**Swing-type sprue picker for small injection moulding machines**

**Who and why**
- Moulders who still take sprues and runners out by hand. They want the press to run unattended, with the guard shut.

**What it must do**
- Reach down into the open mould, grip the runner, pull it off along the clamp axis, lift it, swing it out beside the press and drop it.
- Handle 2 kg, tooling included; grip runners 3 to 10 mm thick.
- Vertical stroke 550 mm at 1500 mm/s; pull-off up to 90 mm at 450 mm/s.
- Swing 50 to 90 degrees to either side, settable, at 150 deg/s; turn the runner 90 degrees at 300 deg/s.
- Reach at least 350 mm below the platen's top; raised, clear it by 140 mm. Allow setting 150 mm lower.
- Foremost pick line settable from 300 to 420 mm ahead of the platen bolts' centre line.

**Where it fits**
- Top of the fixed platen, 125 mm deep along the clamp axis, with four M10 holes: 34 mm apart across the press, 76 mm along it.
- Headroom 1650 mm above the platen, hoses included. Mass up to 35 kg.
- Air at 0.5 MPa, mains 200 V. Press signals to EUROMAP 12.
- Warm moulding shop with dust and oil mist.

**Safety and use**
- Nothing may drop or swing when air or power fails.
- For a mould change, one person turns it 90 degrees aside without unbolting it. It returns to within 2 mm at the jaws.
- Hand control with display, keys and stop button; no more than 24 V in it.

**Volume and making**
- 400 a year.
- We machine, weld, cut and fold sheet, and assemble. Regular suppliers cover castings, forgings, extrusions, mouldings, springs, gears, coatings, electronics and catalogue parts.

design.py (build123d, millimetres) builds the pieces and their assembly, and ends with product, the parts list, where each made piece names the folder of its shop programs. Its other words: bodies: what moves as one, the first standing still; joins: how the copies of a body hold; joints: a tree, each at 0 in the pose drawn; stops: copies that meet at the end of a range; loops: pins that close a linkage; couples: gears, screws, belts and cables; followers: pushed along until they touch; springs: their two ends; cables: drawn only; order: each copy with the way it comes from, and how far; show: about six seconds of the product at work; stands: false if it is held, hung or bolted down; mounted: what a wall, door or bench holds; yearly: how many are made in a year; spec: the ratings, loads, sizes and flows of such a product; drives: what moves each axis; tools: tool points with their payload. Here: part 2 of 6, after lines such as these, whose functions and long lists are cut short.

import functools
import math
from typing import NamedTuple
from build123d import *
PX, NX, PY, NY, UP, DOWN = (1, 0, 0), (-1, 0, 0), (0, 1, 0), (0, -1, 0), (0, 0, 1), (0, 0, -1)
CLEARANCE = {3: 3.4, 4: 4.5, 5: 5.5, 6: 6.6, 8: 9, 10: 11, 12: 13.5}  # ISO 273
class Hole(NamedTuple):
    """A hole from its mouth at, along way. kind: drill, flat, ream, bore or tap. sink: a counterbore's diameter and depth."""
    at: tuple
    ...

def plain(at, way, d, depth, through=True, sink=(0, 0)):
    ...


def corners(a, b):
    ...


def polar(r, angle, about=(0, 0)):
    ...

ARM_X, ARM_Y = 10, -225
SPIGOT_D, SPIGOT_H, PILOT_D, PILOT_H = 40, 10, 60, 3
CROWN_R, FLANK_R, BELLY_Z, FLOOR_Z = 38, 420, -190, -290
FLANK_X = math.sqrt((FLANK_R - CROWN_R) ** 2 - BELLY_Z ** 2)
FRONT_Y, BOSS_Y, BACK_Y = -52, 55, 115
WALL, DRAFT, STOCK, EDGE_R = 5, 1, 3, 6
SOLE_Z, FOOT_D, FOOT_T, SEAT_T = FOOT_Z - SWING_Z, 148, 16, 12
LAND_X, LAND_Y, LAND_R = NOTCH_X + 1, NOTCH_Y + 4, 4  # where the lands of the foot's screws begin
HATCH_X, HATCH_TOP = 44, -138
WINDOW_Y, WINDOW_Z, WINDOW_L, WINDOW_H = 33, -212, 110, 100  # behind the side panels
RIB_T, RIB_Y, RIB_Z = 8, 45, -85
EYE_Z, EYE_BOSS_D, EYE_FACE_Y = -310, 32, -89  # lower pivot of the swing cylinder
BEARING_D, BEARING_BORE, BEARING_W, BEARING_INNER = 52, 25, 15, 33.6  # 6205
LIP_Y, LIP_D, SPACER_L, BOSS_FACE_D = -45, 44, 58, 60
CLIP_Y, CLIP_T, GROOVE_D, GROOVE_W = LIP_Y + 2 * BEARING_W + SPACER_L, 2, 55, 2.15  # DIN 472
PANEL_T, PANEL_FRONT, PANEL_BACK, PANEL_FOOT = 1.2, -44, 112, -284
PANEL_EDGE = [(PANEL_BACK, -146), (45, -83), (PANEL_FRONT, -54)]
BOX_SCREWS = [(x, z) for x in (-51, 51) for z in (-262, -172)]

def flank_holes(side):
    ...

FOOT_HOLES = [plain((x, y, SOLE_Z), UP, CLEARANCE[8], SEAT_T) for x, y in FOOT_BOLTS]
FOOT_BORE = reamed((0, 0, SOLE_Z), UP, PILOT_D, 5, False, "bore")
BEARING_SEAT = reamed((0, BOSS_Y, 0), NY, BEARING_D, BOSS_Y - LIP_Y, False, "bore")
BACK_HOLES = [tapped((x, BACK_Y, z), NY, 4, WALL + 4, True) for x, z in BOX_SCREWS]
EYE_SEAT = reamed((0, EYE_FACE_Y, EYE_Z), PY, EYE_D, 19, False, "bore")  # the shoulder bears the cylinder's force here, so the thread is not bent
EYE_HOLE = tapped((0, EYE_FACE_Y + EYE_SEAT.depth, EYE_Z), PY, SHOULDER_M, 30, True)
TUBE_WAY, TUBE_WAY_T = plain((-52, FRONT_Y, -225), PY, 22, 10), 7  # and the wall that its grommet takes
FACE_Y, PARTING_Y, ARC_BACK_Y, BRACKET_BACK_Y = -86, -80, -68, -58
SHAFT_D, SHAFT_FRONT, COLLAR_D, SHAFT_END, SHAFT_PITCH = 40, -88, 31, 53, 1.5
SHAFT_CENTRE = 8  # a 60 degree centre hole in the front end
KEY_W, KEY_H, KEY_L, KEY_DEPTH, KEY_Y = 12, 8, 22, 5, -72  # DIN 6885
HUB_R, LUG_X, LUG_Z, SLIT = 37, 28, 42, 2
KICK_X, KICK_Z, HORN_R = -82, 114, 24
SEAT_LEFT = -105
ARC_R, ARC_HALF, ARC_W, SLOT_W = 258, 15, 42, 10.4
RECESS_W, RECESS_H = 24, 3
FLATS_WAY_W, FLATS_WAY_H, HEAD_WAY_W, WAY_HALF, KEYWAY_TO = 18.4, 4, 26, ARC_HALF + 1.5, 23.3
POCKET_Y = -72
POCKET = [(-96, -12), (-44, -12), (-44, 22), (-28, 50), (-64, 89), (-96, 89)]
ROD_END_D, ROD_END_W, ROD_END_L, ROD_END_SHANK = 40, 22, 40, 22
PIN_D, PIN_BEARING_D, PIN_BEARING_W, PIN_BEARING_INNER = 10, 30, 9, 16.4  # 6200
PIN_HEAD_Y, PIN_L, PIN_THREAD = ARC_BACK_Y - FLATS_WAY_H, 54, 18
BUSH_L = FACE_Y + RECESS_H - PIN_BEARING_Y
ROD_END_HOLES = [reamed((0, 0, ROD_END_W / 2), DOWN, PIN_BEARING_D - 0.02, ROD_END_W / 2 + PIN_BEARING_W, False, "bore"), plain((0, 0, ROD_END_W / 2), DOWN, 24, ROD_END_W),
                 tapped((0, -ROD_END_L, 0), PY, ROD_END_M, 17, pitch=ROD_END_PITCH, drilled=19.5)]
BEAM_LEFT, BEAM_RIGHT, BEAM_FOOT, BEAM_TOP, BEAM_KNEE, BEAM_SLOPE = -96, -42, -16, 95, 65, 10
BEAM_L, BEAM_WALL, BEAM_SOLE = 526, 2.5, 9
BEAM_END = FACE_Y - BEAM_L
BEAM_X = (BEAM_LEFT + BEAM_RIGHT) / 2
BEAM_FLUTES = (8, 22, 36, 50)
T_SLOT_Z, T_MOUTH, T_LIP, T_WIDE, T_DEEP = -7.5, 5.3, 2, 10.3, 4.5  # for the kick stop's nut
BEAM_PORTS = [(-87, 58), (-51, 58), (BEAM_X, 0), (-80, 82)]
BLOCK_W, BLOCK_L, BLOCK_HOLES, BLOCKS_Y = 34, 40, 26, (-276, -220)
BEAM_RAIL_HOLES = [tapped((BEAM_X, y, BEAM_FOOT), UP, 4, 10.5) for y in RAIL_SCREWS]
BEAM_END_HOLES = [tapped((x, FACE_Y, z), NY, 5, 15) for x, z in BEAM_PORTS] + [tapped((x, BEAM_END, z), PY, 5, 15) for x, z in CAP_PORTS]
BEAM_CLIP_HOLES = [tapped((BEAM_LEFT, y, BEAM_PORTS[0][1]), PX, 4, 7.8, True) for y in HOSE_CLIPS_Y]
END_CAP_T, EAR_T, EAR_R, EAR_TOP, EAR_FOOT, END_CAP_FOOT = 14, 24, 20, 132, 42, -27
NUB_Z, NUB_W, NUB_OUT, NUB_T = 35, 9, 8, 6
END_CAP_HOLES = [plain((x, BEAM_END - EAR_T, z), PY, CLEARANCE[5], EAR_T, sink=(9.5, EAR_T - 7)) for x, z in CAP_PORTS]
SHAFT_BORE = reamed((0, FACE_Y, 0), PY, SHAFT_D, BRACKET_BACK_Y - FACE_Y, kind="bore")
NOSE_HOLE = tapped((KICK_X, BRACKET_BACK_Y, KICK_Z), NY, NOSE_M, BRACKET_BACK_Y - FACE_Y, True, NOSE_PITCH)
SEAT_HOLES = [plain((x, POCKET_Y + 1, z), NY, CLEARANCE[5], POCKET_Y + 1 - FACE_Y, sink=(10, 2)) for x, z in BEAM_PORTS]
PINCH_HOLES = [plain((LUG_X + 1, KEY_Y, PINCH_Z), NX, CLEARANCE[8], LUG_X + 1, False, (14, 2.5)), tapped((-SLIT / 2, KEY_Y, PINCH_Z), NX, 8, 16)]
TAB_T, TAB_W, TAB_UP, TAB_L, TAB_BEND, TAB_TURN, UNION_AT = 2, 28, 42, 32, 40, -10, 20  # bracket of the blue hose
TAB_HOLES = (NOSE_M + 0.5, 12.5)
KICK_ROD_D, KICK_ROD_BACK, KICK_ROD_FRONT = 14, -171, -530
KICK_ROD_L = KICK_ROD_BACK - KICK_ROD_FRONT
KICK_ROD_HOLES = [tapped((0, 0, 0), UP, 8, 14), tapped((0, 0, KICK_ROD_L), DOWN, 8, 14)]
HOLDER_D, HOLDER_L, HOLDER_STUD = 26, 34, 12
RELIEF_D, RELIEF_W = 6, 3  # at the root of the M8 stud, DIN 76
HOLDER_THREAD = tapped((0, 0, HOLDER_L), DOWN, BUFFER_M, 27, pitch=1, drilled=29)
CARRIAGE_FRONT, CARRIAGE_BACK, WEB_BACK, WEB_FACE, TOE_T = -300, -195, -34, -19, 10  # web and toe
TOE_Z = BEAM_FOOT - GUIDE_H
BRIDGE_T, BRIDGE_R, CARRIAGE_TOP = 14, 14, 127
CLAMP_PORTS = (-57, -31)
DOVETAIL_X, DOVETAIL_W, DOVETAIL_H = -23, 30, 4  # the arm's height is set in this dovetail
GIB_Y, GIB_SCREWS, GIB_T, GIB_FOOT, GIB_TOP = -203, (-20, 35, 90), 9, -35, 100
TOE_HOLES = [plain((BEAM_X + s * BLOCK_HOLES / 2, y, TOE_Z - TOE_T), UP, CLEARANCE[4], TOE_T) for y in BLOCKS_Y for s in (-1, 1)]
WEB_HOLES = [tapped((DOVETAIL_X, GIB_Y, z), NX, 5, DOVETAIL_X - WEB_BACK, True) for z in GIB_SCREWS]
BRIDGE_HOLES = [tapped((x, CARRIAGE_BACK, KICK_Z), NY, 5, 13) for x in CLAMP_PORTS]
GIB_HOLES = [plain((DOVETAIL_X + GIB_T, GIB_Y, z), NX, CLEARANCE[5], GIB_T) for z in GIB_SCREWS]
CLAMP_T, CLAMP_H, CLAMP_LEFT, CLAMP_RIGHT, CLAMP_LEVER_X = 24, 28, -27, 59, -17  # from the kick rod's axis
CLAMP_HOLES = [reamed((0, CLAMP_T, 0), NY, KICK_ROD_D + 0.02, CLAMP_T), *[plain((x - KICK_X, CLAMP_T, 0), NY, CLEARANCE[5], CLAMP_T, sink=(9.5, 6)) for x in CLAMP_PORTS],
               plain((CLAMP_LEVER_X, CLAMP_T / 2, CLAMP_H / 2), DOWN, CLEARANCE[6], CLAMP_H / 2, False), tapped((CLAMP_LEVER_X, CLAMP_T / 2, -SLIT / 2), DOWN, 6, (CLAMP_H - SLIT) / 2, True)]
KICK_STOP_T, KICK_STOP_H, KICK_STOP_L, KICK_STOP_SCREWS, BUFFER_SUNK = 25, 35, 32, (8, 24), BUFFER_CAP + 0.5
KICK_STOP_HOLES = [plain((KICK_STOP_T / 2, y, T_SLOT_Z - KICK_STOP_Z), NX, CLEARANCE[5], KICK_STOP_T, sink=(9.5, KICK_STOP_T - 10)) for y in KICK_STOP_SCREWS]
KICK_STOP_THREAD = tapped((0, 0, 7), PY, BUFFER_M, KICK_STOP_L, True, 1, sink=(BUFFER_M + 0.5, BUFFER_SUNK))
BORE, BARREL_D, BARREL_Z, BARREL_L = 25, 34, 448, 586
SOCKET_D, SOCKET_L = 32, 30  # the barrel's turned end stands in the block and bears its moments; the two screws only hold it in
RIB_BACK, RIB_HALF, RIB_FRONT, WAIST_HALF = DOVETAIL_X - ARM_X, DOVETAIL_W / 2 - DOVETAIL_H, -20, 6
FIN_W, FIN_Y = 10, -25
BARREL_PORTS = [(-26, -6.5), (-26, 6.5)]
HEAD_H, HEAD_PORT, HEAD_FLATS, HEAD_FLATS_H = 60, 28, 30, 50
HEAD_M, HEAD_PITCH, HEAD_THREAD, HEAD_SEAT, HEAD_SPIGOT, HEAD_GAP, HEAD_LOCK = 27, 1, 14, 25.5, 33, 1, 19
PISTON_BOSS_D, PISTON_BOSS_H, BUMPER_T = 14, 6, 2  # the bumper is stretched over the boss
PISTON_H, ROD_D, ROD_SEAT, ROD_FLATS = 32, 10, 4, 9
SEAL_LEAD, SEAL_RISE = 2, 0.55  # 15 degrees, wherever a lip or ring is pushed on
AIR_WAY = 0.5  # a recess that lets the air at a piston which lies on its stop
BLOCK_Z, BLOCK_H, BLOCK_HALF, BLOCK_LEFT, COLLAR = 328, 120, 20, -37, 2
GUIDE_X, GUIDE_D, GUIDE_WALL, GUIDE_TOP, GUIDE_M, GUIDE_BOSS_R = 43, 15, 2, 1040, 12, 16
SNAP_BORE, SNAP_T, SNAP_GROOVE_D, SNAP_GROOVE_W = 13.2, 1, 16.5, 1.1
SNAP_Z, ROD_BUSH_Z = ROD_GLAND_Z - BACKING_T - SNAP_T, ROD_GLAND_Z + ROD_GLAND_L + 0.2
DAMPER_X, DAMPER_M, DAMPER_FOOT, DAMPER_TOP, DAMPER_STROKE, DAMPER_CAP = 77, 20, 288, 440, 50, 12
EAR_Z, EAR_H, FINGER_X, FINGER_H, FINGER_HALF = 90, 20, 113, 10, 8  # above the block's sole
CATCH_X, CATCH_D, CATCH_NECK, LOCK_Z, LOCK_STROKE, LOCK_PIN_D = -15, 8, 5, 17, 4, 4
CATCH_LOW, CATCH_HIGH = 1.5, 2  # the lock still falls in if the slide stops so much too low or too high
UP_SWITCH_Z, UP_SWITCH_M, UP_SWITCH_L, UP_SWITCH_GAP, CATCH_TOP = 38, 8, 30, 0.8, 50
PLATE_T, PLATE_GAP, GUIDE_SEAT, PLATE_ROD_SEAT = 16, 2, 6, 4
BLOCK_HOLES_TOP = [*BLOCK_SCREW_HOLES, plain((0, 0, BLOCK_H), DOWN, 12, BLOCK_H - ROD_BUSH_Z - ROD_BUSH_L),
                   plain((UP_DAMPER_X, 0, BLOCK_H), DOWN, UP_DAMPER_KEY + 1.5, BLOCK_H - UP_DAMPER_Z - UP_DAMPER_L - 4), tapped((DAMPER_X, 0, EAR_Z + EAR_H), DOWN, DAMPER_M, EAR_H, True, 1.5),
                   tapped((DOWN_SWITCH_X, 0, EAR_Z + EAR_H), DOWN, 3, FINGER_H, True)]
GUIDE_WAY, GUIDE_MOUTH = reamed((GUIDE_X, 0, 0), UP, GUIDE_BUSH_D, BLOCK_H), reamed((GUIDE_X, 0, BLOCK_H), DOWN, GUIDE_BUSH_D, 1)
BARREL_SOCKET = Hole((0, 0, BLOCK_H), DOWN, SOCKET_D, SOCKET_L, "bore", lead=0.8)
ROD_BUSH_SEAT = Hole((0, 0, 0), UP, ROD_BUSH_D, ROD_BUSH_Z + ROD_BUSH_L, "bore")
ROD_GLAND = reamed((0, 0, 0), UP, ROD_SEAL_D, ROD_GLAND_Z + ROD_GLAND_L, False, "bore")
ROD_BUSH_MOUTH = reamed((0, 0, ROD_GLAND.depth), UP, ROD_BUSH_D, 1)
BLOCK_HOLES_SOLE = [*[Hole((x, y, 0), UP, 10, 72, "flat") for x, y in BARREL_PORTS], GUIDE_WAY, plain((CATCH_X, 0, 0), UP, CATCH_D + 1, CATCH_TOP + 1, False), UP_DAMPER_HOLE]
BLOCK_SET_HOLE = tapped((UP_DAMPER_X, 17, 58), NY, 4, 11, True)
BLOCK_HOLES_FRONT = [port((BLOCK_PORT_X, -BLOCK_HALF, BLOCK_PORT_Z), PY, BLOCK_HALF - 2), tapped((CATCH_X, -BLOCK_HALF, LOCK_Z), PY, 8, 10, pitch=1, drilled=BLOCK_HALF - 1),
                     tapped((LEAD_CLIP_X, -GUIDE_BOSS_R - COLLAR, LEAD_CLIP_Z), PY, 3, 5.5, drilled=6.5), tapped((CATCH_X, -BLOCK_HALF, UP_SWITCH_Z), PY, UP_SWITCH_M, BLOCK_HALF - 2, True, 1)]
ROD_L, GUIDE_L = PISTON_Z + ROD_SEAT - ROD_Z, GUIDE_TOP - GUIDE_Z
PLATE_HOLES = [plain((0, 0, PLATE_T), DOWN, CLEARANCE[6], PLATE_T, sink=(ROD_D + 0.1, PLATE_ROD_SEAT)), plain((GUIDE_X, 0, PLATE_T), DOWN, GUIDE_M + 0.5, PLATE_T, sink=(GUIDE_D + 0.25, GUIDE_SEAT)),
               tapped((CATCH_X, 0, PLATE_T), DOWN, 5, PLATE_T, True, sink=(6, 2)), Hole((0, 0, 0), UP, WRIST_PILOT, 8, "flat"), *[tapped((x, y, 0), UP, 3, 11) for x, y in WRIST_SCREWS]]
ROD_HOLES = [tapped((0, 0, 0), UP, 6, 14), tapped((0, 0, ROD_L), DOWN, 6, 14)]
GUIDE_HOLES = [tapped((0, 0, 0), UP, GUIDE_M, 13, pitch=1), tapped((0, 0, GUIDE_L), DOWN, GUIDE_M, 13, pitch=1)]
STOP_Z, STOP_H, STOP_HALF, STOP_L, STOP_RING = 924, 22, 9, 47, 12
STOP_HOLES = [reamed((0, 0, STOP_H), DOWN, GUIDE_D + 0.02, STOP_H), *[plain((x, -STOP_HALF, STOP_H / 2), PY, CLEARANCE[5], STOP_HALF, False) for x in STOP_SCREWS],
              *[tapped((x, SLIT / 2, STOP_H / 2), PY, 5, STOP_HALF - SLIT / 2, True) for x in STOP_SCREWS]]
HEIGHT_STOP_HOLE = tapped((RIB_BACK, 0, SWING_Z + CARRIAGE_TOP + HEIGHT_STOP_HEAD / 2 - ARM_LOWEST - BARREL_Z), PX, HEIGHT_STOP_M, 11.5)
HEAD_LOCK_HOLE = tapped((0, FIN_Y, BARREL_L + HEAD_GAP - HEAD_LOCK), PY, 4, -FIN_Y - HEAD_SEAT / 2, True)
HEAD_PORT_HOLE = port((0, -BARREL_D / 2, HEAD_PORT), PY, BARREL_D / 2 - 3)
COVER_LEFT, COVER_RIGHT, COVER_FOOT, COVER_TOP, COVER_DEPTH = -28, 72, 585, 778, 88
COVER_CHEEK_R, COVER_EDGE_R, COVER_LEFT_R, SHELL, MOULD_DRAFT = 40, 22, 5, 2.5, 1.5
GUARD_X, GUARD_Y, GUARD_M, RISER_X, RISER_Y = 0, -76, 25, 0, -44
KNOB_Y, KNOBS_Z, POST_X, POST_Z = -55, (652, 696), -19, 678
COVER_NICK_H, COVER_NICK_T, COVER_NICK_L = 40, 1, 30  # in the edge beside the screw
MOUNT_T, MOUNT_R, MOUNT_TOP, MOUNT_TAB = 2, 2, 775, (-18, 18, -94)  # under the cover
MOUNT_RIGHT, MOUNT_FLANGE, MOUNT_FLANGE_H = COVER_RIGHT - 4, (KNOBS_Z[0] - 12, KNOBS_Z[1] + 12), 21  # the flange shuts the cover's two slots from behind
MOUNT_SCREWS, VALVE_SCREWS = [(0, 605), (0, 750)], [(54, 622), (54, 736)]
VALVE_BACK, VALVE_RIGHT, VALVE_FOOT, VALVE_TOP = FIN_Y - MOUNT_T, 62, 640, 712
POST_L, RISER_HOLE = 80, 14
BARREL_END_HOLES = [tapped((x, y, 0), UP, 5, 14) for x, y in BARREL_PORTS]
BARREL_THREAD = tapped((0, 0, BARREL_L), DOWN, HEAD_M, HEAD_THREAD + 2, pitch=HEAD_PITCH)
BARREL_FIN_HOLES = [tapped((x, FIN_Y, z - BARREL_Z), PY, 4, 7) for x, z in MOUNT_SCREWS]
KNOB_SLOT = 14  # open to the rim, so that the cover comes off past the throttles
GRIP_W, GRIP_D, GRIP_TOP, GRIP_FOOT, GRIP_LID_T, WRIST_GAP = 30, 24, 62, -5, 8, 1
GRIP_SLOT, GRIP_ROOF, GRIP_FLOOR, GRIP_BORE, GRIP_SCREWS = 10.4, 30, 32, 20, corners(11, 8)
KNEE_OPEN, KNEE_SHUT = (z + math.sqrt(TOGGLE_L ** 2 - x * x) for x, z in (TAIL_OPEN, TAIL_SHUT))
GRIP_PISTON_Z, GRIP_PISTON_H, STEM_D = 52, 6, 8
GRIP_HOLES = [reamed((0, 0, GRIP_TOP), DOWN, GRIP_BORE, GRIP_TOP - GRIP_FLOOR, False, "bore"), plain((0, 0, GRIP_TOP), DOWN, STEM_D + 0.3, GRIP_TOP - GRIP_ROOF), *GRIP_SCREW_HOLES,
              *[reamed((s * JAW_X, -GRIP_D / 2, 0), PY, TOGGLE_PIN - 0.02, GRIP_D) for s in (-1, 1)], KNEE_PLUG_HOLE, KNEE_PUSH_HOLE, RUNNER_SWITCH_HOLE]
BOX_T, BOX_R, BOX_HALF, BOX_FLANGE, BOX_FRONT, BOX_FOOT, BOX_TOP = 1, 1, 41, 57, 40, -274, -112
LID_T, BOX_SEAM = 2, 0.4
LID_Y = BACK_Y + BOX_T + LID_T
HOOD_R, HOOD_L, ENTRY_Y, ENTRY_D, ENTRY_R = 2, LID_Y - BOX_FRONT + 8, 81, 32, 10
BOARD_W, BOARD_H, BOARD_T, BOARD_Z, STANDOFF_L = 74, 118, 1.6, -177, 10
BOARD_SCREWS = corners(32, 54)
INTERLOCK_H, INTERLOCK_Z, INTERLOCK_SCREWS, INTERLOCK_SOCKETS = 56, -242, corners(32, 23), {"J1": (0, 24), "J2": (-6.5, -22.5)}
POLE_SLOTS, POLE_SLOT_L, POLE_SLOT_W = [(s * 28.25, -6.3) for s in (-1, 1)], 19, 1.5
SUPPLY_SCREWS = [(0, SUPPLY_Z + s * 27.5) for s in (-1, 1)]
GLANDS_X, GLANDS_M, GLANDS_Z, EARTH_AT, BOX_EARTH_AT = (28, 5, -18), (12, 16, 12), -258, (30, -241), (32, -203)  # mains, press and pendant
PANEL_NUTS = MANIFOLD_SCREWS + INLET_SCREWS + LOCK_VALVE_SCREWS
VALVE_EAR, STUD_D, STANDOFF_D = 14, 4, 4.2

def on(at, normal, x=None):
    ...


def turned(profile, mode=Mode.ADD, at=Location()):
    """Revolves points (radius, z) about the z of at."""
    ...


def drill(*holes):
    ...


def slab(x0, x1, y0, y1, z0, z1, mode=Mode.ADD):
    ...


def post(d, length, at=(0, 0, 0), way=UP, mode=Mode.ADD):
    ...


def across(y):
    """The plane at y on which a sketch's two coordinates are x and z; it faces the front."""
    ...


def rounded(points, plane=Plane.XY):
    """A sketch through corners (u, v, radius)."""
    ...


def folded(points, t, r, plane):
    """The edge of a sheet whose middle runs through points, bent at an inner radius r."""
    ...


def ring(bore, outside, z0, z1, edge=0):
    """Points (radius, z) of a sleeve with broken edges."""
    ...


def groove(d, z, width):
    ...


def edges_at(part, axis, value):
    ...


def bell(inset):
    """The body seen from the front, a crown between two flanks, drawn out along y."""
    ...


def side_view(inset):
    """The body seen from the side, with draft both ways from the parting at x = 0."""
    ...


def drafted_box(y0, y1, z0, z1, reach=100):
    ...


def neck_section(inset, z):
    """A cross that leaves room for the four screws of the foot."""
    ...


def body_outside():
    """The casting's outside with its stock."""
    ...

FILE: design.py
@functools.cache
def body_core():
    """The room inside, with the prints that run out through the back, the bore, the foot and the side windows."""
    with BuildPart() as hatch:
        with BuildSketch(across(BACK_Y + 45)):
            flare = [(HATCH_X, FLOOR_Z), (HATCH_X, HATCH_TOP), (HATCH_X + 40, HATCH_TOP + 45), (HATCH_X + 40, CROWN_R)]
            Polygon(*flare, *[(-x, z) for x, z in flare[::-1]], align=None)
        extrude(amount=BACK_Y + 10)
        add(drafted_box(30, BACK_Y + 35, FLOOR_Z + 2 * WALL, CROWN_R + 5), mode=Mode.INTERSECT)
    with BuildPart() as core:
        add(side_view(WALL + 1))
        add(hatch.part)
        add(bell(WALL), mode=Mode.INTERSECT)
        post(2 * CROWN_R - 4, BOSS_Y + 2 - FRONT_Y, (0, FRONT_Y, 0), PY, Mode.SUBTRACT)
        slab(-RIB_T / 2, RIB_T / 2, FRONT_Y, RIB_Y, RIB_Z, 0, Mode.SUBTRACT)
        turned([(0, FRONT_Y - 31), (LIP_D / 2 - STOCK, FRONT_Y - 30), (LIP_D / 2 - STOCK, LIP_Y + STOCK), (BEARING_D / 2 - STOCK, LIP_Y + STOCK + 1), (BEARING_D / 2 - STOCK, BOSS_Y + 6), (0, BOSS_Y + 6)], at=on((0, 0, 0), PY))
        extrude(neck_section(WALL + 2, SOLE_Z + FOOT_T), FLOOR_Z - SOLE_Z - FOOT_T + 2 * WALL)
        turned([(0, SOLE_Z - 31), (PILOT_D / 2 - STOCK, SOLE_Z - 30), (PILOT_D / 2 - STOCK, SOLE_Z + FOOT_T + 1), (0, SOLE_Z + FOOT_T + 1)])
        for side in (1, -1):
            with BuildSketch(Plane((side * 65, WINDOW_Y, WINDOW_Z), x_dir=PY, z_dir=(side, 0, 0))):
                RectangleRounded(WINDOW_L, WINDOW_H, 20)
            extrude(amount=42, taper=3)
    return core.part


def screw_seats():
    """The lands on the foot under the heads of its four screws."""
    with BuildPart() as lands:
        for sx, sy in corners(1, 1):
            with BuildSketch(across(sy * LAND_Y)):
                with Locations((sx * (LAND_X + 26), SOLE_Z + SEAT_T + LAND_R)):
                    SlotOverall(52, 2 * LAND_R)
            extrude(amount=-sy * 45)
    return lands.part


def make_body():
    with BuildPart() as body:
        add(body_outside())
        add(body_core(), mode=Mode.SUBTRACT)
        slab(-100, 100, -100, 100, SOLE_Z - 10, SOLE_Z, Mode.SUBTRACT)
        slab(-100, 100, BACK_Y, BACK_Y + 10, FLOOR_Z - 5, 0, Mode.SUBTRACT)
        slab(-30, 30, EYE_FACE_Y - 10, EYE_FACE_Y, EYE_Z - 30, EYE_Z + 30, Mode.SUBTRACT)
        add(screw_seats(), mode=Mode.SUBTRACT)
        post(BOSS_FACE_D, 3, (0, BOSS_Y, 0), PY, Mode.SUBTRACT)
        post(LIP_D, 12, (0, LIP_Y, 0), NY, Mode.SUBTRACT)
        post(GROOVE_D, GROOVE_W, (0, CLIP_Y, 0), PY, Mode.SUBTRACT)
        drill(BEARING_SEAT, FOOT_BORE, EYE_SEAT, EYE_HOLE, TUBE_WAY, *FOOT_HOLES, *BACK_HOLES, *flank_holes(1), *flank_holes(-1))
    return body.part


def make_right_panel():
    with BuildPart() as panel:
        with BuildSketch(Plane.YZ):
            with BuildLine():
                Polyline(PANEL_EDGE[-1], (PANEL_FRONT, PANEL_FOOT), (PANEL_BACK, PANEL_FOOT), PANEL_EDGE[0])
                ThreePointArc(*PANEL_EDGE)
            make_face()
        extrude(amount=100)
        with BuildSketch(Plane.XZ):
            with Locations((-FLANK_X, BELLY_Z)):
                Circle(FLANK_R + PANEL_T)
                Circle(FLANK_R, mode=Mode.SUBTRACT)
        extrude(amount=150, both=True, mode=Mode.INTERSECT)
        drill(*[plain(tuple(Vector(h.at) - Vector(h.way) * 2), h.way, CLEARANCE[3], 3) for h in flank_holes(1)])
    return panel.part


def make_left_panel():
    with BuildPart() as panel:
        add(mirror(make_right_panel(), Plane.YZ, mode=Mode.PRIVATE))
    return panel.part


BOX_END_HALF, BOX_FLOOR_HALF, BOX_CORNER = BOX_HALF - 3, BOX_HALF - BOX_T - BOX_SEAM, BOX_T + BOX_R
WALL_TOP, RIM_TOP, HOOD_ROOT = BOX_TOP - BOX_SEAM, BOX_TOP - HOOD_R - BOX_SEAM, BOX_TOP - HOOD_R
BOX_WALL_HOLES = [*[(at, CLEARANCE[3]) for at in SUPPLY_SCREWS], *[((x, INTERLOCK_Z + z), STANDOFF_D) for x, z in INTERLOCK_SCREWS], (BOX_EARTH_AT, STUD_D)]
ENTRY_HOLE = plain((0, BOX_TOP + LID_T, LID_Y - ENTRY_Y), NY, ENTRY_D, LID_T)


def make_control_box():
    """Front, sides with their rims, and a floor whose seams close on the sides."""
    middle, rim, floor = BOX_FRONT + BOX_T / 2, BACK_Y + BOX_T / 2, BOX_FOOT + BOX_T / 2
    side, root, foot = BOX_HALF - BOX_T / 2, BACK_Y - BOX_R - 1, Plane.XY.offset(BOX_FOOT + BOX_CORNER)
    with BuildPart() as box:
        hat = [(-BOX_FLANGE, rim), (-side, rim), (-side, middle), (side, middle), (side, rim), (BOX_FLANGE, rim)]
        extrude(folded(hat, BOX_T, BOX_R, foot), RIM_TOP - BOX_FOOT - BOX_CORNER, dir=UP)
        extrude(folded([(-side, root), *hat[2:4], (side, root)], BOX_T, BOX_R, foot), WALL_TOP - BOX_FOOT - BOX_CORNER, dir=UP)
        for s in (-1, 1):
            slab(s * (BOX_HALF - BOX_T), s * BOX_HALF, BOX_FRONT + BOX_CORNER + 1, root, BOX_FOOT, BOX_FOOT + BOX_CORNER)
        extrude(folded([(BACK_Y, floor), (middle, floor), (middle, BOX_FOOT + 2 * BOX_CORNER)], BOX_T, BOX_R, Plane.YZ), BOX_END_HALF, both=True)
        slab(-BOX_FLOOR_HALF, BOX_FLOOR_HALF, BOX_FRONT + BOX_CORNER + 1, BACK_Y + BOX_T - BOX_SEAM, BOX_FOOT, BOX_FOOT + BOX_T)
        drill(*[plain((x, BACK_Y, z), PY, CLEARANCE[4], BOX_T) for x, z in BOX_SCREWS], *[plain((x, BOX_FRONT, z), PY, d, BOX_T) for (x, z), d in BOX_WALL_HOLES])
    return box.part


def lid_outline(top, top_r=0):
    with BuildSketch() as outline:
        add(rounded([(-BOX_FLANGE, BOX_FOOT, 3), (BOX_FLANGE, BOX_FOOT, 3), (BOX_FLANGE, top, top_r), (-BOX_FLANGE, top, top_r)]))
        board, glands = [(x, BOARD_Z + z) for x, z in BOARD_SCREWS], [([(x, GLANDS_Z)], m + 0.4) for x, m in zip(GLANDS_X, GLANDS_M)]
        for spots, d in ((BOX_SCREWS, CLEARANCE[4]), (board, STANDOFF_D), (PANEL_NUTS, 5.4), ([EARTH_AT], STUD_D), *glands):
            with Locations(*spots):
                Circle(d / 2, mode=Mode.SUBTRACT)
    return outline.sketch


def make_valve_panel():
    with BuildPart() as lid:
        extrude(lid_outline(HOOD_ROOT), LID_T)
        hood = [(HOOD_ROOT - 1, LID_T / 2), (BOX_TOP + LID_T / 2, LID_T / 2), (BOX_TOP + LID_T / 2, HOOD_L)]
        extrude(folded(hood, LID_T, HOOD_R, Plane.YZ), BOX_FLANGE, both=True)
        fillet(edges_at(lid.part, 2, HOOD_L).filter_by(Axis.Y), 3)
        drill(ENTRY_HOLE)
    return lid.part


def make_interlock_board():
    with BuildPart() as board:
        with BuildSketch():
            Rectangle(BOARD_W, INTERLOCK_H)
            with Locations(*INTERLOCK_SCREWS):
                Circle(1.6, mode=Mode.SUBTRACT)
            with Locations(*POLE_SLOTS):
                SlotOverall(POLE_SLOT_L, POLE_SLOT_W, rotation=90, mode=Mode.SUBTRACT)
        extrude(amount=BOARD_T)
    return board.part


def make_control_board():
    with BuildPart() as board:
        with BuildSketch():
            Rectangle(BOARD_W, BOARD_H)
            with Locations(*BOARD_SCREWS):
                Circle(1.6, mode=Mode.SUBTRACT)
        extrude(amount=BOARD_T)
    return board.part


# ================================================================ swing
SHAFT_PROFILE = [(0, SHAFT_FRONT), (SHAFT_D / 2 - 1, SHAFT_FRONT), (SHAFT_D / 2 - 0.01, SHAFT_FRONT + 1), (SHAFT_D / 2 - 0.01, BRACKET_BACK_Y), (LIP_D / 2 - 0.5, BRACKET_BACK_Y), (LIP_D / 2 - 0.5, BRACKET_BACK_Y + 4),
                 (COLLAR_D / 2, BRACKET_BACK_Y + 4), (COLLAR_D / 2, LIP_Y), (BEARING_BORE / 2, LIP_Y), (BEARING_BORE / 2, SHAFT_END - 1), (BEARING_BORE / 2 - 1, SHAFT_END), (0, SHAFT_END)]
INNER_SPACER, OUTER_SPACER = (BEARING_BORE + 0.5, COLLAR_D, 0, SPACER_L, 0.5), (46, BEARING_D - 0.2, 0, SPACER_L, 0.5)
BUSH_BORE, BUSH_D, BUSH_FLANGE = PIN_D + 0.2, 15, RECESS_W - 1  # the flange clamps on the floor of the recess
BUSH_PROFILE = [*ring(BUSH_BORE, BUSH_FLANGE, 0, RECESS_H, 0.3)[:4], (BUSH_FLANGE / 2, RECESS_H), (BUSH_D / 2, RECESS_H), *ring(BUSH_BORE, BUSH_D, 0, BUSH_L, 0.3)[4:]]
PIN_HEAD_D, PIN_HEAD_H, PIN_FLATS = 24, 6, 18
PIN_PROFILE = [(0, -PIN_L), (PIN_D / 2 - 1, -PIN_L), (PIN_D / 2, 1 - PIN_L), (PIN_D / 2, 0), (PIN_HEAD_D / 2, 0), (PIN_HEAD_D / 2, PIN_HEAD_H - 0.5), (PIN_HEAD_D / 2 - 0.5, PIN_HEAD_H), (0, PIN_HEAD_H)]


def key_seat():
    with BuildSketch(Plane((0, SHAFT_D / 2 - KEY_DEPTH, KEY_Y), x_dir=UP, z_dir=PY)) as seat:
        SlotOverall(KEY_L, KEY_W)
    return seat.sketch


def make_swing_shaft():
    with BuildPart() as shaft:
        turned(SHAFT_PROFILE)
        turned([(0, SHAFT_FRONT), (SHAFT_CENTRE / 2, SHAFT_FRONT), (0, SHAFT_FRONT + SHAFT_CENTRE * math.cos(math.radians(30)))], Mode.SUBTRACT)
        extrude(key_seat(), KEY_H, dir=PY, mode=Mode.SUBTRACT)
    return shaft.part


def make_sleeve(bore, outside, z0, z1, edge=0):
    with BuildPart() as sleeve:
        turned(ring(bore, outside, z0, z1, edge))
    return sleeve.part


def make_inner_spacer():
    return make_sleeve(*INNER_SPACER)


def make_outer_spacer():
    return make_sleeve(*OUTER_SPACER)


def make_pin_bush():
    with BuildPart() as bush:
        turned(BUSH_PROFILE)
    return bush.part


def make_angle_pin():
    with BuildPart() as pin:
        turned(PIN_PROFILE)
        for s in (-1, 1):
            slab(-PIN_HEAD_D, PIN_HEAD_D, s * PIN_FLATS / 2, s * PIN_HEAD_D, 0, PIN_HEAD_H, Mode.SUBTRACT)
    return pin.part


def arc_slot(width, y, half=ARC_HALF):
    """A band along the crank's arc, whose centre is the swing cylinder's lower pivot."""
    with BuildSketch(across(y)) as slot:
        SlotArc(Edge.make_three_point_arc(*[polar(ARC_R, 90 + a, (0, EYE_Z)) for a in (-half, 0, half)]), width)
    return slot.sketch


def bracket_outline(y):
    """Hub with its lug, seat of the beam, and the horn for the kick cylinder."""
    top = KICK_Z + HORN_R
    return rounded([(LUG_X, LUG_Z, 6), (-8, LUG_Z, 10), (KICK_X + 12, top, HORN_R - 4), (SEAT_LEFT, top, HORN_R - 2), (SEAT_LEFT, -22, 14), (-76, -44, 8),
                    (LUG_X + 2, -44, 7), (HUB_R, -8, 30), (LUG_X, 16, 8)], across(y))


@functools.cache
def bracket_casting():
    """Parted behind its front edge, with draft to both sides and stock on the front and on the hub's back."""
    def half(sketch, to_y, edge):
        with BuildPart() as lump:
            extrude(sketch, abs(to_y - PARTING_Y), dir=(0, math.copysign(1, to_y - PARTING_Y), 0), taper=2 * DRAFT)
            fillet(edges_at(lump.part, 1, to_y), edge)
        return lump.part

    with BuildPart() as bracket:
        for outline, back in ((bracket_outline(PARTING_Y), BRACKET_BACK_Y + 2), (arc_slot(ARC_W, PARTING_Y), ARC_BACK_Y)):
            add(half(outline, FACE_Y - (2 if back > ARC_BACK_Y else 1.5), 5))
            add(half(outline, back, 5 if back > ARC_BACK_Y else 4))
        extrude(rounded([(x, z, 6) for x, z in POCKET], across(BRACKET_BACK_Y + 2)), BRACKET_BACK_Y + 2 - POCKET_Y, dir=NY, taper=3 * DRAFT, mode=Mode.SUBTRACT)
        fillet(edges_at(bracket.part, 1, POCKET_Y), 2.5)
    return bracket.part


def make_swing_bracket():
    with BuildPart() as bracket:
        add(bracket_casting())
        slab(-150, 150, FACE_Y - 5, FACE_Y, -150, 150, Mode.SUBTRACT)
        slab(-150, 150, BRACKET_BACK_Y, BRACKET_BACK_Y + 5, -150, 150, Mode.SUBTRACT)
        extrude(arc_slot(SLOT_W, FACE_Y), -30, mode=Mode.SUBTRACT)
        extrude(arc_slot(RECESS_W, FACE_Y), -RECESS_H, mode=Mode.SUBTRACT)
        extrude(arc_slot(HEAD_WAY_W, ARC_BACK_Y, WAY_HALF), -15, mode=Mode.SUBTRACT)
        extrude(arc_slot(FLATS_WAY_W, PIN_HEAD_Y, WAY_HALF), -15, mode=Mode.SUBTRACT)
        slab(-KEY_W / 2, KEY_W / 2, FACE_Y, BRACKET_BACK_Y, -KEYWAY_TO, 0, Mode.SUBTRACT)
        slab(-SLIT / 2, SLIT / 2, FACE_Y, BRACKET_BACK_Y, 0, LUG_Z + 5, Mode.SUBTRACT)
        drill(SHAFT_BORE, NOSE_HOLE, *SEAT_HOLES, *PINCH_HOLES)
    return bracket.part


def rod_end_outline():
    with BuildSketch() as outline:
        Circle(ROD_END_D / 2)
        Rectangle(ROD_END_SHANK, ROD_END_L, align=(Align.CENTER, Align.MAX))
        fillet(outline.vertices().filter_by(lambda v: -ROD_END_L + 1 < v.Y < -1), 7)
    return outline.sketch


def make_rod_end():
    with BuildPart() as eye:
        extrude(rod_end_outline(), ROD_END_W / 2, both=True)
        drill(*ROD_END_HOLES)
    return eye.part


def make_hose_bracket():
    """Clamped under the kick cylinder's locknut; z along that cylinder."""
    knee = (TAB_UP, TAB_T / 2)
    hole = polar(UNION_AT, -TAB_BEND, knee)
    with BuildPart() as bracket:
        extrude(folded([(-TAB_W / 2, TAB_T / 2), knee, polar(TAB_L, -TAB_BEND, knee)], TAB_T, TAB_T, Plane.YZ), TAB_W / 2, both=True)
        drill(plain((0, 0, TAB_T), DOWN, TAB_HOLES[0], TAB_T), plain((0, *polar(TAB_T, 90 - TAB_BEND, hole)), (0, *polar(1, 270 - TAB_BEND)), TAB_HOLES[1], 2 * TAB_T))
    return bracket.part


# ================================================================ beam and kick
def beam_section():
    left, right, wall = BEAM_LEFT, BEAM_RIGHT, BEAM_WALL
    web, slot_back, slot_top = BEAM_PORTS[0][1], right - T_LIP - T_DEEP - wall, T_SLOT_Z + T_WIDE / 2 + wall
    with BuildSketch() as section:
        add(rounded([(left, BEAM_FOOT, 3), (right, BEAM_FOOT, 3), (right, BEAM_KNEE, 20), (right - BEAM_SLOPE, BEAM_TOP, 6), (left, BEAM_TOP, 4)]))
        add(rounded([(left + wall, BEAM_FOOT + BEAM_SOLE - 4, 2), (BEAM_X - 6, BEAM_FOOT + BEAM_SOLE - 4, 2), (BEAM_X - 6, 6, 5), (BEAM_X + 6, 6, 5), (BEAM_X + 6, BEAM_FOOT + BEAM_SOLE - 4, 2),
                     (slot_back, BEAM_FOOT + BEAM_SOLE - 4, 1), (slot_back, slot_top, 2), (right - wall - 0.5, slot_top, 1), (right - wall - 0.5, web - 5, 2), (right - 15, web - 5, 2), (right - 15, web - 1.5, 1),
                     (left + 15, web - 1.5, 1), (left + 15, web - 5, 2), (left + wall, web - 5, 2)]), mode=Mode.SUBTRACT)
        x, z = BEAM_PORTS[3]
        add(rounded([(left + wall, web + 5, 2), (left + 15, web + 5, 2), (left + 15, web + 1.5, 1), (right - 15, web + 1.5, 1), (right - 15, web + 5, 2), (right - wall - 0.5, web + 5, 1),
                     (right - BEAM_SLOPE - wall, BEAM_TOP - wall, 3), (x + 5, BEAM_TOP - wall, 2), (x + 5, z - 5, 4), (x - 5, z - 5, 4), (x - 5, BEAM_TOP - wall, 2), (left + wall, BEAM_TOP - wall, 2)]), mode=Mode.SUBTRACT)
        with Locations(*BEAM_PORTS):
            Circle(2.1, mode=Mode.SUBTRACT)
        with Locations(*[(right + 0.8, z) for z in BEAM_FLUTES]):
            Circle(1.6, mode=Mode.SUBTRACT)
        with Locations((right - T_LIP - T_DEEP / 2, T_SLOT_Z)):
            RectangleRounded(T_DEEP, T_WIDE, 0.5, mode=Mode.SUBTRACT)
        with Locations((right, T_SLOT_Z)):
            Rectangle(2 * T_LIP + 2, T_MOUTH, mode=Mode.SUBTRACT)
    return section.sketch


def make_beam():
    with BuildPart() as beam:
        extrude(across(FACE_Y) * beam_section(), BEAM_L, dir=NY)
        drill(*BEAM_RAIL_HOLES, *BEAM_END_HOLES, *BEAM_CLIP_HOLES)
    return beam.part


@functools.cache
def end_cap_casting():
    """A plate on the beam's end, and on it the ear that the kick rod's absorber meets; parted at its back, which has stock."""
    back = across(BEAM_END + 2)
    plate = rounded([(BEAM_LEFT - 2, BEAM_TOP + 2, 6), (BEAM_LEFT - 2, BEAM_FOOT + 6, 25), (BEAM_X - 10, END_CAP_FOOT, 14), (BEAM_RIGHT + 3, END_CAP_FOOT, 16), (BEAM_RIGHT + 3, BEAM_KNEE + 8, 30),
                     (BEAM_RIGHT - 4, BEAM_TOP + 2, 7)], back)
    ear = rounded([(KICK_X - EAR_R, EAR_TOP, EAR_R - 2), (KICK_X - EAR_R, EAR_FOOT + 30, 60), (KICK_X - 14, EAR_FOOT, 9), (KICK_X + 8, EAR_FOOT, 9), (KICK_X + EAR_R, EAR_FOOT + 40, 60), (KICK_X + EAR_R, EAR_TOP, EAR_R - 2)], back)
    nub = rounded([(BEAM_RIGHT - 5, NUB_Z - NUB_W / 2, 3), (BEAM_RIGHT + NUB_OUT, NUB_Z - NUB_W / 2, 3), (BEAM_RIGHT + NUB_OUT, NUB_Z + NUB_W / 2, 3), (BEAM_RIGHT - 5, NUB_Z + NUB_W / 2, 3)], back)
    with BuildPart() as cap:
        for outline, thick, edge in ((plate, END_CAP_T, 4), (ear, EAR_T, 7), (nub, NUB_T, 2)):
            with BuildPart(mode=Mode.ADD) as lump:
                extrude(outline, thick + 2, dir=NY, taper=2 * DRAFT)
                fillet(edges_at(lump.part, 1, BEAM_END - thick), edge)
    return cap.part


def make_end_cap():
    with BuildPart() as cap:
        add(end_cap_casting())
        slab(-150, 0, BEAM_END, BEAM_END + 5, -50, 150, Mode.SUBTRACT)
        drill(*END_CAP_HOLES)
    return cap.part


def make_kick_rod():
    with BuildPart() as rod:
        post(KICK_ROD_D, KICK_ROD_L)
        drill(*KICK_ROD_HOLES)
    return rod.part


HOLDER_PROFILE = [(0, -HOLDER_STUD), (3.2, -HOLDER_STUD), (4, 0.8 - HOLDER_STUD), (4, 0), (HOLDER_D / 2 - 3, 0), (HOLDER_D / 2, 3), (HOLDER_D / 2, HOLDER_L - 3), (HOLDER_D / 2 - 3, HOLDER_L), (0, HOLDER_L)]


def make_absorber_holder():
    with BuildPart() as holder:
        turned(HOLDER_PROFILE)
        turned(ring(RELIEF_D, HOLDER_D, -RELIEF_W, 0), Mode.SUBTRACT)
        drill(HOLDER_THREAD)
    return holder.part


def carriage_section():
    """A C round the beam: the toe under the guide blocks, the web, and the bridge round the kick rod."""
    toe, low, high = BEAM_X - BLOCK_W / 2 - 2, KICK_Z - BRIDGE_T / 2, KICK_Z + BRIDGE_T / 2
    with BuildSketch() as section:
        add(rounded([(toe, TOE_Z - TOE_T, 2), (WEB_FACE, TOE_Z - TOE_T, 3), (WEB_FACE, CARRIAGE_TOP, 3), (WEB_BACK, CARRIAGE_TOP, 3), (WEB_BACK - 6, high, 3), (KICK_X, high, 0), (KICK_X, low, 0), (WEB_BACK, low, 4),
                     (WEB_BACK, TOE_Z, 4), (toe, TOE_Z, 1)]))
        with Locations((KICK_X, KICK_Z)):
            Circle(BRIDGE_R)
            Circle(KICK_ROD_D / 2 + 0.4, mode=Mode.SUBTRACT)
        with Locations(*[(x, KICK_Z) for x in CLAMP_PORTS]):
            Circle(2.1, mode=Mode.SUBTRACT)
    return section.sketch

def make_carriage():
    lip = ARM_Y - DOVETAIL_W / 2
    with BuildPart() as carriage:
        extrude(across(CARRIAGE_BACK) * carriage_section(), CARRIAGE_BACK - CARRIAGE_FRONT, dir=NY)
        with BuildSketch():
            Polygon((DOVETAIL_X, lip), (WEB_FACE, lip + DOVETAIL_H), (WEB_FACE, CARRIAGE_BACK), (DOVETAIL_X, CARRIAGE_BACK), align=None)
        extrude(amount=150, both=True, mode=Mode.SUBTRACT)
        drill(*TOE_HOLES, *WEB_HOLES, *BRIDGE_HOLES)
    return carriage.part


def gib_section():
    """It stands on its heel and bears with its toe on the dovetail."""
    foot, lift = ARM_Y + DOVETAIL_W / 2, 0.6
    return [(DOVETAIL_X, CARRIAGE_BACK), (DOVETAIL_X, CARRIAGE_BACK - 3), (DOVETAIL_X + lift, CARRIAGE_BACK - 3 - lift), (DOVETAIL_X + lift, foot - lift), (DOVETAIL_X + DOVETAIL_H - lift, foot - DOVETAIL_H + lift),
            (DOVETAIL_X + GIB_T, foot - DOVETAIL_H + lift), (DOVETAIL_X + GIB_T, CARRIAGE_BACK)]


def make_gib():
    with BuildPart() as gib:
        with BuildSketch(Plane.XY.offset(GIB_FOOT)):
            Polygon(*gib_section(), align=None)
        extrude(amount=GIB_TOP - GIB_FOOT, dir=UP)
        drill(*GIB_HOLES)
    return gib.part


def clamp_outline():
    half = [(CLAMP_LEFT, CLAMP_H / 2, 2), (CLAMP_H / 2, CLAMP_H / 2, 6), (CLAMP_H / 2 + 5, CLAMP_H / 2 - 5, 6), (CLAMP_RIGHT, CLAMP_H / 2 - 5, 3)]
    return rounded([*[(x, -z, r) for x, z, r in half], *half[::-1]], across(0))


def make_rod_clamp():
    with BuildPart() as clamp:
        extrude(clamp_outline(), CLAMP_T, dir=PY)
        slab(CLAMP_LEFT, 0, 0, CLAMP_T, -SLIT / 2, SLIT / 2, Mode.SUBTRACT)
        drill(*CLAMP_HOLES)
    return clamp.part


def make_kick_stop():
    with BuildPart() as stop:
        Box(KICK_STOP_T, KICK_STOP_L, KICK_STOP_H, align=(Align.CENTER, Align.MIN, Align.CENTER))
        drill(*KICK_STOP_HOLES, KICK_STOP_THREAD)
    return stop.part


# ================================================================ arm
def barrel_section():
    """The cylinder's tube, a rib with the dovetail toward the carriage, and a fin for the valve box."""
    half = [(RIB_BACK, DOVETAIL_W / 2 - 0.5, 0), (RIB_BACK + 0.5, DOVETAIL_W / 2 - 0.5, 0), (RIB_BACK + DOVETAIL_H, RIB_HALF, 0), (RIB_FRONT, RIB_HALF, 2), (RIB_FRONT, WAIST_HALF, 1.5), (-10, WAIST_HALF, 0)]
    with BuildSketch() as section:
        Circle(BARREL_D / 2)
        add(rounded([*half[::-1], *[(x, -y, r) for x, y, r in half]]))
        add(rounded([(-FIN_W / 2, 0, 0), (-FIN_W / 2, FIN_Y, 1), (FIN_W / 2, FIN_Y, 1), (FIN_W / 2, 0, 0)]))
        Circle(BORE / 2, mode=Mode.SUBTRACT)
        with Locations(*BARREL_PORTS):
            Circle(2.1, mode=Mode.SUBTRACT)
    return section.sketch


BARREL_FOOT, THREAD_FLOOR = 0.5 - SOCKET_L, BARREL_L - BARREL_THREAD.drilled
BARREL_SPIGOT = [(SOCKET_D / 2 - 0.52, BARREL_FOOT), (SOCKET_D / 2 - 0.02, BARREL_FOOT + 0.5), (SOCKET_D / 2 - 0.02, 0), (-RIB_BACK + 5, 0)]
BARREL_GROOVE = (29.6, BARREL_FOOT + 4, 2)  # diameter, foot and width, for an O-ring 29 x 1.5
BARREL_MOUTHS = [[(BORE / 2 + SEAL_RISE, BARREL_FOOT), (BORE / 2, BARREL_FOOT + SEAL_LEAD)],  # for the piston, and the head's bored seat
                 [(BARREL_THREAD.core / 2, THREAD_FLOOR), (HEAD_SEAT / 2, THREAD_FLOOR - 1), (HEAD_SEAT / 2, BARREL_L - HEAD_SPIGOT), (BORE / 2, BARREL_L - HEAD_SPIGOT - 1)]]


def make_barrel():
    with BuildPart() as barrel:
        extrude(barrel_section(), BARREL_L, dir=UP)
        turned([(BORE / 2, BARREL_FOOT), *BARREL_SPIGOT[:3], (BORE / 2, 0)])
        groove(*BARREL_GROOVE)
        drill(BARREL_THREAD, HEAD_LOCK_HOLE, HEIGHT_STOP_HOLE, *BARREL_END_HOLES, *BARREL_FIN_HOLES)
        for mouth in BARREL_MOUTHS:
            turned([(0, mouth[0][1]), *mouth, (0, mouth[-1][1])], Mode.SUBTRACT)
    return barrel.part


HEAD_PILOT = HEAD_SEAT / 2 - 0.03
HEAD_PROFILE = [(0, -HEAD_SPIGOT), (HEAD_PILOT - 0.5, -HEAD_SPIGOT), (HEAD_PILOT, 0.5 - HEAD_SPIGOT), (HEAD_PILOT, -HEAD_THREAD), (HEAD_M / 2, 1 - HEAD_THREAD), (HEAD_M / 2, 0), (BARREL_D / 2, 0),
                (BARREL_D / 2, HEAD_H - 1), (BARREL_D / 2 - 1, HEAD_H), (0, HEAD_H)]
HEAD_GROOVE, HEAD_RELIEF = (22.2, 3 - HEAD_SPIGOT, 2.65), (25.4, -2.65, 2.65)  # for an O-ring 22 x 2, and the thread's run-out
HEAD_AIR_HOLE = plain((0, 0, -HEAD_SPIGOT), UP, PISTON_BOSS_D + 1, HEAD_SPIGOT + HEAD_PORT + 7, False)
CUP_BORE, CUP_H, CUP_ROOM, BAND_BORE, BAND_H = 19, 3.25, 3.5, 22, 9.7  # two greased U-cups back to back, and a guide ring between them
PISTON_TOP = PISTON_H + PISTON_BOSS_H
PISTON_GROOVES = [(CUP_BORE, 3.5, CUP_ROOM), (BAND_BORE, PISTON_H / 2 - 5, 10), (CUP_BORE, PISTON_H - 3.5 - CUP_ROOM, CUP_ROOM)]
PISTON_PROFILE = [(0, 0), (BORE / 2 - 0.8, 0), (BORE / 2 - 0.25, 0.6), (BORE / 2 - 0.25, PISTON_H - 0.6), (BORE / 2 - 0.8, PISTON_H), (PISTON_BOSS_D / 2, PISTON_H),
                  (PISTON_BOSS_D / 2, PISTON_TOP - 1), (PISTON_BOSS_D / 2 - 1, PISTON_TOP), (0, PISTON_TOP)]
PISTON_HOLE = plain((0, 0, 0), UP, CLEARANCE[6], PISTON_TOP, sink=(ROD_D + 0.1, ROD_SEAT))
PISTON_RECESS = Hole((0, 0, 0), UP, BORE - 5, AIR_WAY, "flat")
ROD_PROFILE = [(0, 0), (ROD_D / 2 - 0.5, 0), (ROD_D / 2, 0.5), (ROD_D / 2, ROD_L - SEAL_LEAD), (ROD_D / 2 - SEAL_RISE, ROD_L), (0, ROD_L)]
ROD_FLATS_Z = (PLATE_ROD_SEAT + 1, PLATE_ROD_SEAT + 9)
GUIDE_LEAD, GUIDE_RISE = 1.5, 0.4  # 15 degrees, so that either end enters the bushes without shaving them
GUIDE_BORE = GUIDE_D - 2 * GUIDE_WALL
GUIDE_PROFILE = [(GUIDE_D / 2 - GUIDE_RISE, 0), (GUIDE_D / 2, GUIDE_LEAD), (GUIDE_D / 2, GUIDE_L - GUIDE_LEAD), (GUIDE_D / 2 - GUIDE_RISE, GUIDE_L)]
CATCH_FOOT, CATCH_WINDOW = LOCK_Z + PLATE_GAP - LOCK_PIN_D / 2 - CATCH_HIGH, CATCH_HIGH + LOCK_PIN_D + CATCH_LOW
CATCH_PROFILE = [(0, -8), (2, -8), (2.5, -7.5), (2.5, 0), (CATCH_D / 2, 0), (CATCH_D / 2, CATCH_TOP - 4), (CATCH_D / 2 - 1.5, CATCH_TOP), (0, CATCH_TOP)]
DRIVER_SLOT = 1.5
CATCH_GROOVE = (CATCH_NECK, CATCH_FOOT, CATCH_WINDOW)


def make_cylinder_head():
    with BuildPart() as head:
        turned(HEAD_PROFILE)
        groove(*HEAD_GROOVE)
        groove(*HEAD_RELIEF)
        for s in (-1, 1):
            slab(s * HEAD_FLATS / 2, s * BARREL_D, -BARREL_D, BARREL_D, HEAD_H - HEAD_FLATS_H, HEAD_H, Mode.SUBTRACT)
        drill(HEAD_AIR_HOLE, HEAD_PORT_HOLE)
    return head.part


def make_piston():
    with BuildPart() as piston:
        turned(PISTON_PROFILE)
        for size in PISTON_GROOVES:
            groove(*size)
        drill(PISTON_HOLE, PISTON_RECESS)
    return piston.part


def make_piston_rod():
    with BuildPart() as rod:
        turned(ROD_PROFILE)
        for s in (-1, 1):
            slab(-ROD_D, ROD_D, s * ROD_FLATS / 2, s * ROD_D, *ROD_FLATS_Z, Mode.SUBTRACT)
        drill(*ROD_HOLES)
    return rod.part


def make_guide_rod():
    with BuildPart() as rod:
        turned([(GUIDE_BORE / 2, 0), *GUIDE_PROFILE, (GUIDE_BORE / 2, GUIDE_L)])
        drill(*GUIDE_HOLES)
    return rod.part


EAR_HALF = GUIDE_BOSS_R + COLLAR
EAR_END = [(DAMPER_X + EAR_HALF, EAR_HALF, EAR_HALF - 1)]
FINGER_END = [(DAMPER_X + 13, EAR_HALF, 12), (FINGER_X, FINGER_HALF, 6)]


def block_plan(grow, z=0, end=None):
    """The cylinder's lower head, and joined to it by a waist the column round the guide rod, or an end that reaches further."""
    a, b = BLOCK_HALF + grow, GUIDE_BOSS_R + grow
    half = [(BLOCK_LEFT - grow, a, 8 + grow), (14 + grow, a, 12), (26, b - 3, 11), (GUIDE_X - 6, b, 12), *(end or [(GUIDE_X + b, b, b - 1)])]
    return rounded([*half[::-1], *[(x, -y, r) for x, y, r in half]], Plane.XY.offset(z))


def make_arm_block():
    with BuildPart() as block:
        extrude(block_plan(0), EAR_Z, dir=UP)
        extrude(block_plan(COLLAR, EAR_Z, EAR_END), EAR_H - FINGER_H, dir=UP)
        extrude(block_plan(COLLAR, EAR_Z + EAR_H - FINGER_H, FINGER_END), FINGER_H, dir=UP)
        extrude(block_plan(COLLAR, EAR_Z + EAR_H), BLOCK_H - EAR_Z - EAR_H, dir=UP)
        drill(*BLOCK_HOLES_TOP, *BLOCK_HOLES_SOLE, *BLOCK_HOLES_FRONT, BLOCK_SET_HOLE, BARREL_SOCKET, ROD_BUSH_SEAT, ROD_GLAND, ROD_BUSH_MOUTH, GUIDE_MOUTH)
        post(SNAP_GROOVE_D, SNAP_GROOVE_W, (0, 0, SNAP_Z), mode=Mode.SUBTRACT)
    return block.part


def plate_outline():
    half = [(CATCH_X - 7, 7, 6), (-8, 14, 10), (GUIDE_X + 12, 14, 12)]
    return rounded([*half[::-1], *[(x, -y, r) for x, y, r in half]])


def make_gripper_plate():
    with BuildPart() as plate:
        extrude(plate_outline(), PLATE_T, dir=UP)
        drill(*PLATE_HOLES)
    return plate.part


def make_catch_pin():
    with BuildPart() as pin:
        turned(CATCH_PROFILE)
        groove(*CATCH_GROOVE)
        slab(-CATCH_D, CATCH_D, -DRIVER_SLOT / 2, DRIVER_SLOT / 2, CATCH_TOP - DRIVER_SLOT, CATCH_TOP, Mode.SUBTRACT)
    return pin.part


def stop_outline():
    with BuildSketch() as outline:
        Circle(STOP_RING)
        add(rounded([(0, -STOP_HALF, 0), (STOP_L, -STOP_HALF, 4), (STOP_L, STOP_HALF, 4), (0, STOP_HALF, 0)]))
        fillet(outline.vertices().filter_by(lambda v: 1 < v.X < STOP_RING and abs(v.Y) > 1), 4.5)
    return outline.sketch


def make_stroke_stop():
    with BuildPart() as stop:
        extrude(stop_outline(), STOP_H)
        slab(0, STOP_L, -SLIT / 2, SLIT / 2, 0, STOP_H, Mode.SUBTRACT)
        drill(*STOP_HOLES)
    return stop.part


@functools.cache
def cover_lump(inset):
    """The valve cover's outside, or its room: a well rounded cheek with the knobs, and a flat side toward the carriage."""
    front = FIN_Y - COVER_DEPTH + inset
    left, right, foot, top, cheek = COVER_LEFT + inset, COVER_RIGHT - inset, COVER_FOOT + inset, COVER_TOP - inset, COVER_CHEEK_R - inset
    with BuildPart() as lump:
        extrude(rounded([(left, foot, 0), (right, foot, cheek), (right, top, cheek), (left, top, 0)], across(FIN_Y)), COVER_DEPTH - inset, dir=NY, taper=MOULD_DRAFT)
        fillet(edges_at(lump.part, 1, front).sort_by(Axis.X)[1:], COVER_EDGE_R - inset)
        fillet([e for e in lump.faces().sort_by(Axis.X)[0].edges() if e.center().Y < FIN_Y - 1], COVER_LEFT_R - inset)
        if not inset:
            floor = left + (COVER_DEPTH - COVER_NICK_L) * math.tan(math.radians(MOULD_DRAFT)) + COVER_NICK_T
            nick = [(floor - 5 + x, POST_Z + z, 0.8) for x, z in corners(5, COVER_NICK_H / 2)]
            extrude(rounded(nick, across(front + COVER_NICK_L)), COVER_NICK_L + 1, dir=NY, taper=-MOULD_DRAFT, mode=Mode.SUBTRACT)
    return lump.part


def make_valve_cover():
    with BuildPart() as cover:
        add(cover_lump(0))
        add(cover_lump(SHELL), mode=Mode.SUBTRACT)
        for z, x, half, reach in ((COVER_TOP - 12, GUARD_X, 20, GUARD_Y - 19), (COVER_FOOT - 5, RISER_X, 14, RISER_Y - 12)):
            notch = [(x - half - 2, FIN_Y + 1, 0), (x - half, reach, half - 3), (x + half, reach, half - 3), (x + half + 2, FIN_Y + 1, 0)]
            extrude(rounded(notch, Plane.XY.offset(z)), 17, dir=UP, mode=Mode.SUBTRACT)
        for z in KNOBS_Z:
            half = KNOB_SLOT / 2
            slot = [(FIN_Y + 1, z - half - 0.6, 0), (KNOB_Y - half, z - half, half - 0.5), (KNOB_Y - half, z + half, half - 0.5), (FIN_Y + 1, z + half + 0.6, 0)]
            extrude(rounded(slot, Plane.YZ.offset(COVER_RIGHT)), 4 * SHELL, dir=NX, mode=Mode.SUBTRACT)
        seat = VALVE_BACK - POST_L
        turned([(0, 0), (5, 0), (5.3, seat - FIN_Y + COVER_DEPTH - 1), (0, seat - FIN_Y + COVER_DEPTH - 1)], at=on((POST_X, seat, POST_Z), NY))
        turned([(0, -1), (2.25, -1), (2.25, SHELL), (4, SHELL), (4.3, 8), (0, 8)], Mode.SUBTRACT, on((POST_X, seat, POST_Z), NY))
    return cover.part


FLANGE_ROOT = MOUNT_RIGHT - MOUNT_T - MOUNT_R


def mount_outline(top, side):
    """The valve bracket's plate, with the root of its tab up to top, and that of its flange out to side."""
    left, right, foot, shoulder = COVER_LEFT + 4, MOUNT_RIGHT, COVER_FOOT + 4, MOUNT_TOP - 7
    low, high = MOUNT_FLANGE
    with BuildSketch() as outline:
        add(rounded([(left, foot, 3), (right, foot, COVER_CHEEK_R - 4), (right, shoulder, COVER_CHEEK_R - 6), (MOUNT_TAB[1], shoulder, 0), (MOUNT_TAB[1], top, 0), (MOUNT_TAB[0], top, 0), (MOUNT_TAB[0], shoulder, 0), (left, shoulder, 3)]))
        with Locations((FLANGE_ROOT - 1, (low + high) / 2)):
            Rectangle(10, high - low + 2 * MOUNT_T, align=(Align.MIN, Align.CENTER), mode=Mode.SUBTRACT)
            Rectangle(side - FLANGE_ROOT + 1, high - low, align=(Align.MIN, Align.CENTER))
        with Locations(*MOUNT_SCREWS, *VALVE_SCREWS, (POST_X, POST_Z)):
            Circle(CLEARANCE[4] / 2, mode=Mode.SUBTRACT)
    return outline.sketch


MOUNT_CORNER = 11
MOUNT_TAB_HOLES = [plain((GUARD_X, GUARD_Y, MOUNT_TOP), DOWN, GUARD_M + 0.5, MOUNT_T), plain((RISER_X, RISER_Y, MOUNT_TOP), DOWN, RISER_HOLE, MOUNT_T)]


def make_valve_bracket():
    root, middle = MOUNT_TOP - MOUNT_T - MOUNT_R, FIN_Y - MOUNT_T / 2
    with BuildPart() as bracket:
        extrude(across(FIN_Y) * mount_outline(root, FLANGE_ROOT), MOUNT_T, dir=NY)
        flange = [(FLANGE_ROOT - 1, middle), (MOUNT_RIGHT - MOUNT_T / 2, middle), (MOUNT_RIGHT - MOUNT_T / 2, FIN_Y - MOUNT_FLANGE_H)]
        extrude(folded(flange, MOUNT_T, MOUNT_R, Plane.XY.offset(MOUNT_FLANGE[0])), MOUNT_FLANGE[1] - MOUNT_FLANGE[0], dir=UP)
        tab = [(middle, root - 1), (middle, MOUNT_TOP - MOUNT_T / 2), (MOUNT_TAB[2], MOUNT_TOP - MOUNT_T / 2)]
        extrude(folded(tab, MOUNT_T, MOUNT_R, Plane.YZ.offset(MOUNT_TAB[0])), MOUNT_TAB[1] - MOUNT_TAB[0], dir=PX)
        chamfer(edges_at(bracket.part, 1, MOUNT_TAB[2]).filter_by(Axis.Z), MOUNT_CORNER)
        drill(*MOUNT_TAB_HOLES)
    return bracket.part


# ================================================================ gripper
def gripper_outline(z=GRIP_FOOT):
    return rounded([(x, y, 2) for x, y in corners(GRIP_W / 2, GRIP_D / 2)], Plane.XY.offset(z))


def make_gripper_body():
    with BuildPart() as body:
        extrude(gripper_outline(), GRIP_TOP - GRIP_FOOT, dir=UP)
        slab(-GRIP_W, GRIP_W, -GRIP_SLOT / 2, GRIP_SLOT / 2, GRIP_FOOT, GRIP_ROOF, Mode.SUBTRACT)
        drill(*GRIP_HOLES)
    return body.part


STEM_END, TONGUE_TOP, GRIP_PISTON_TOP = KNEE_OPEN - 3.4, KNEE_OPEN + 3.6, GRIP_PISTON_Z + GRIP_PISTON_H
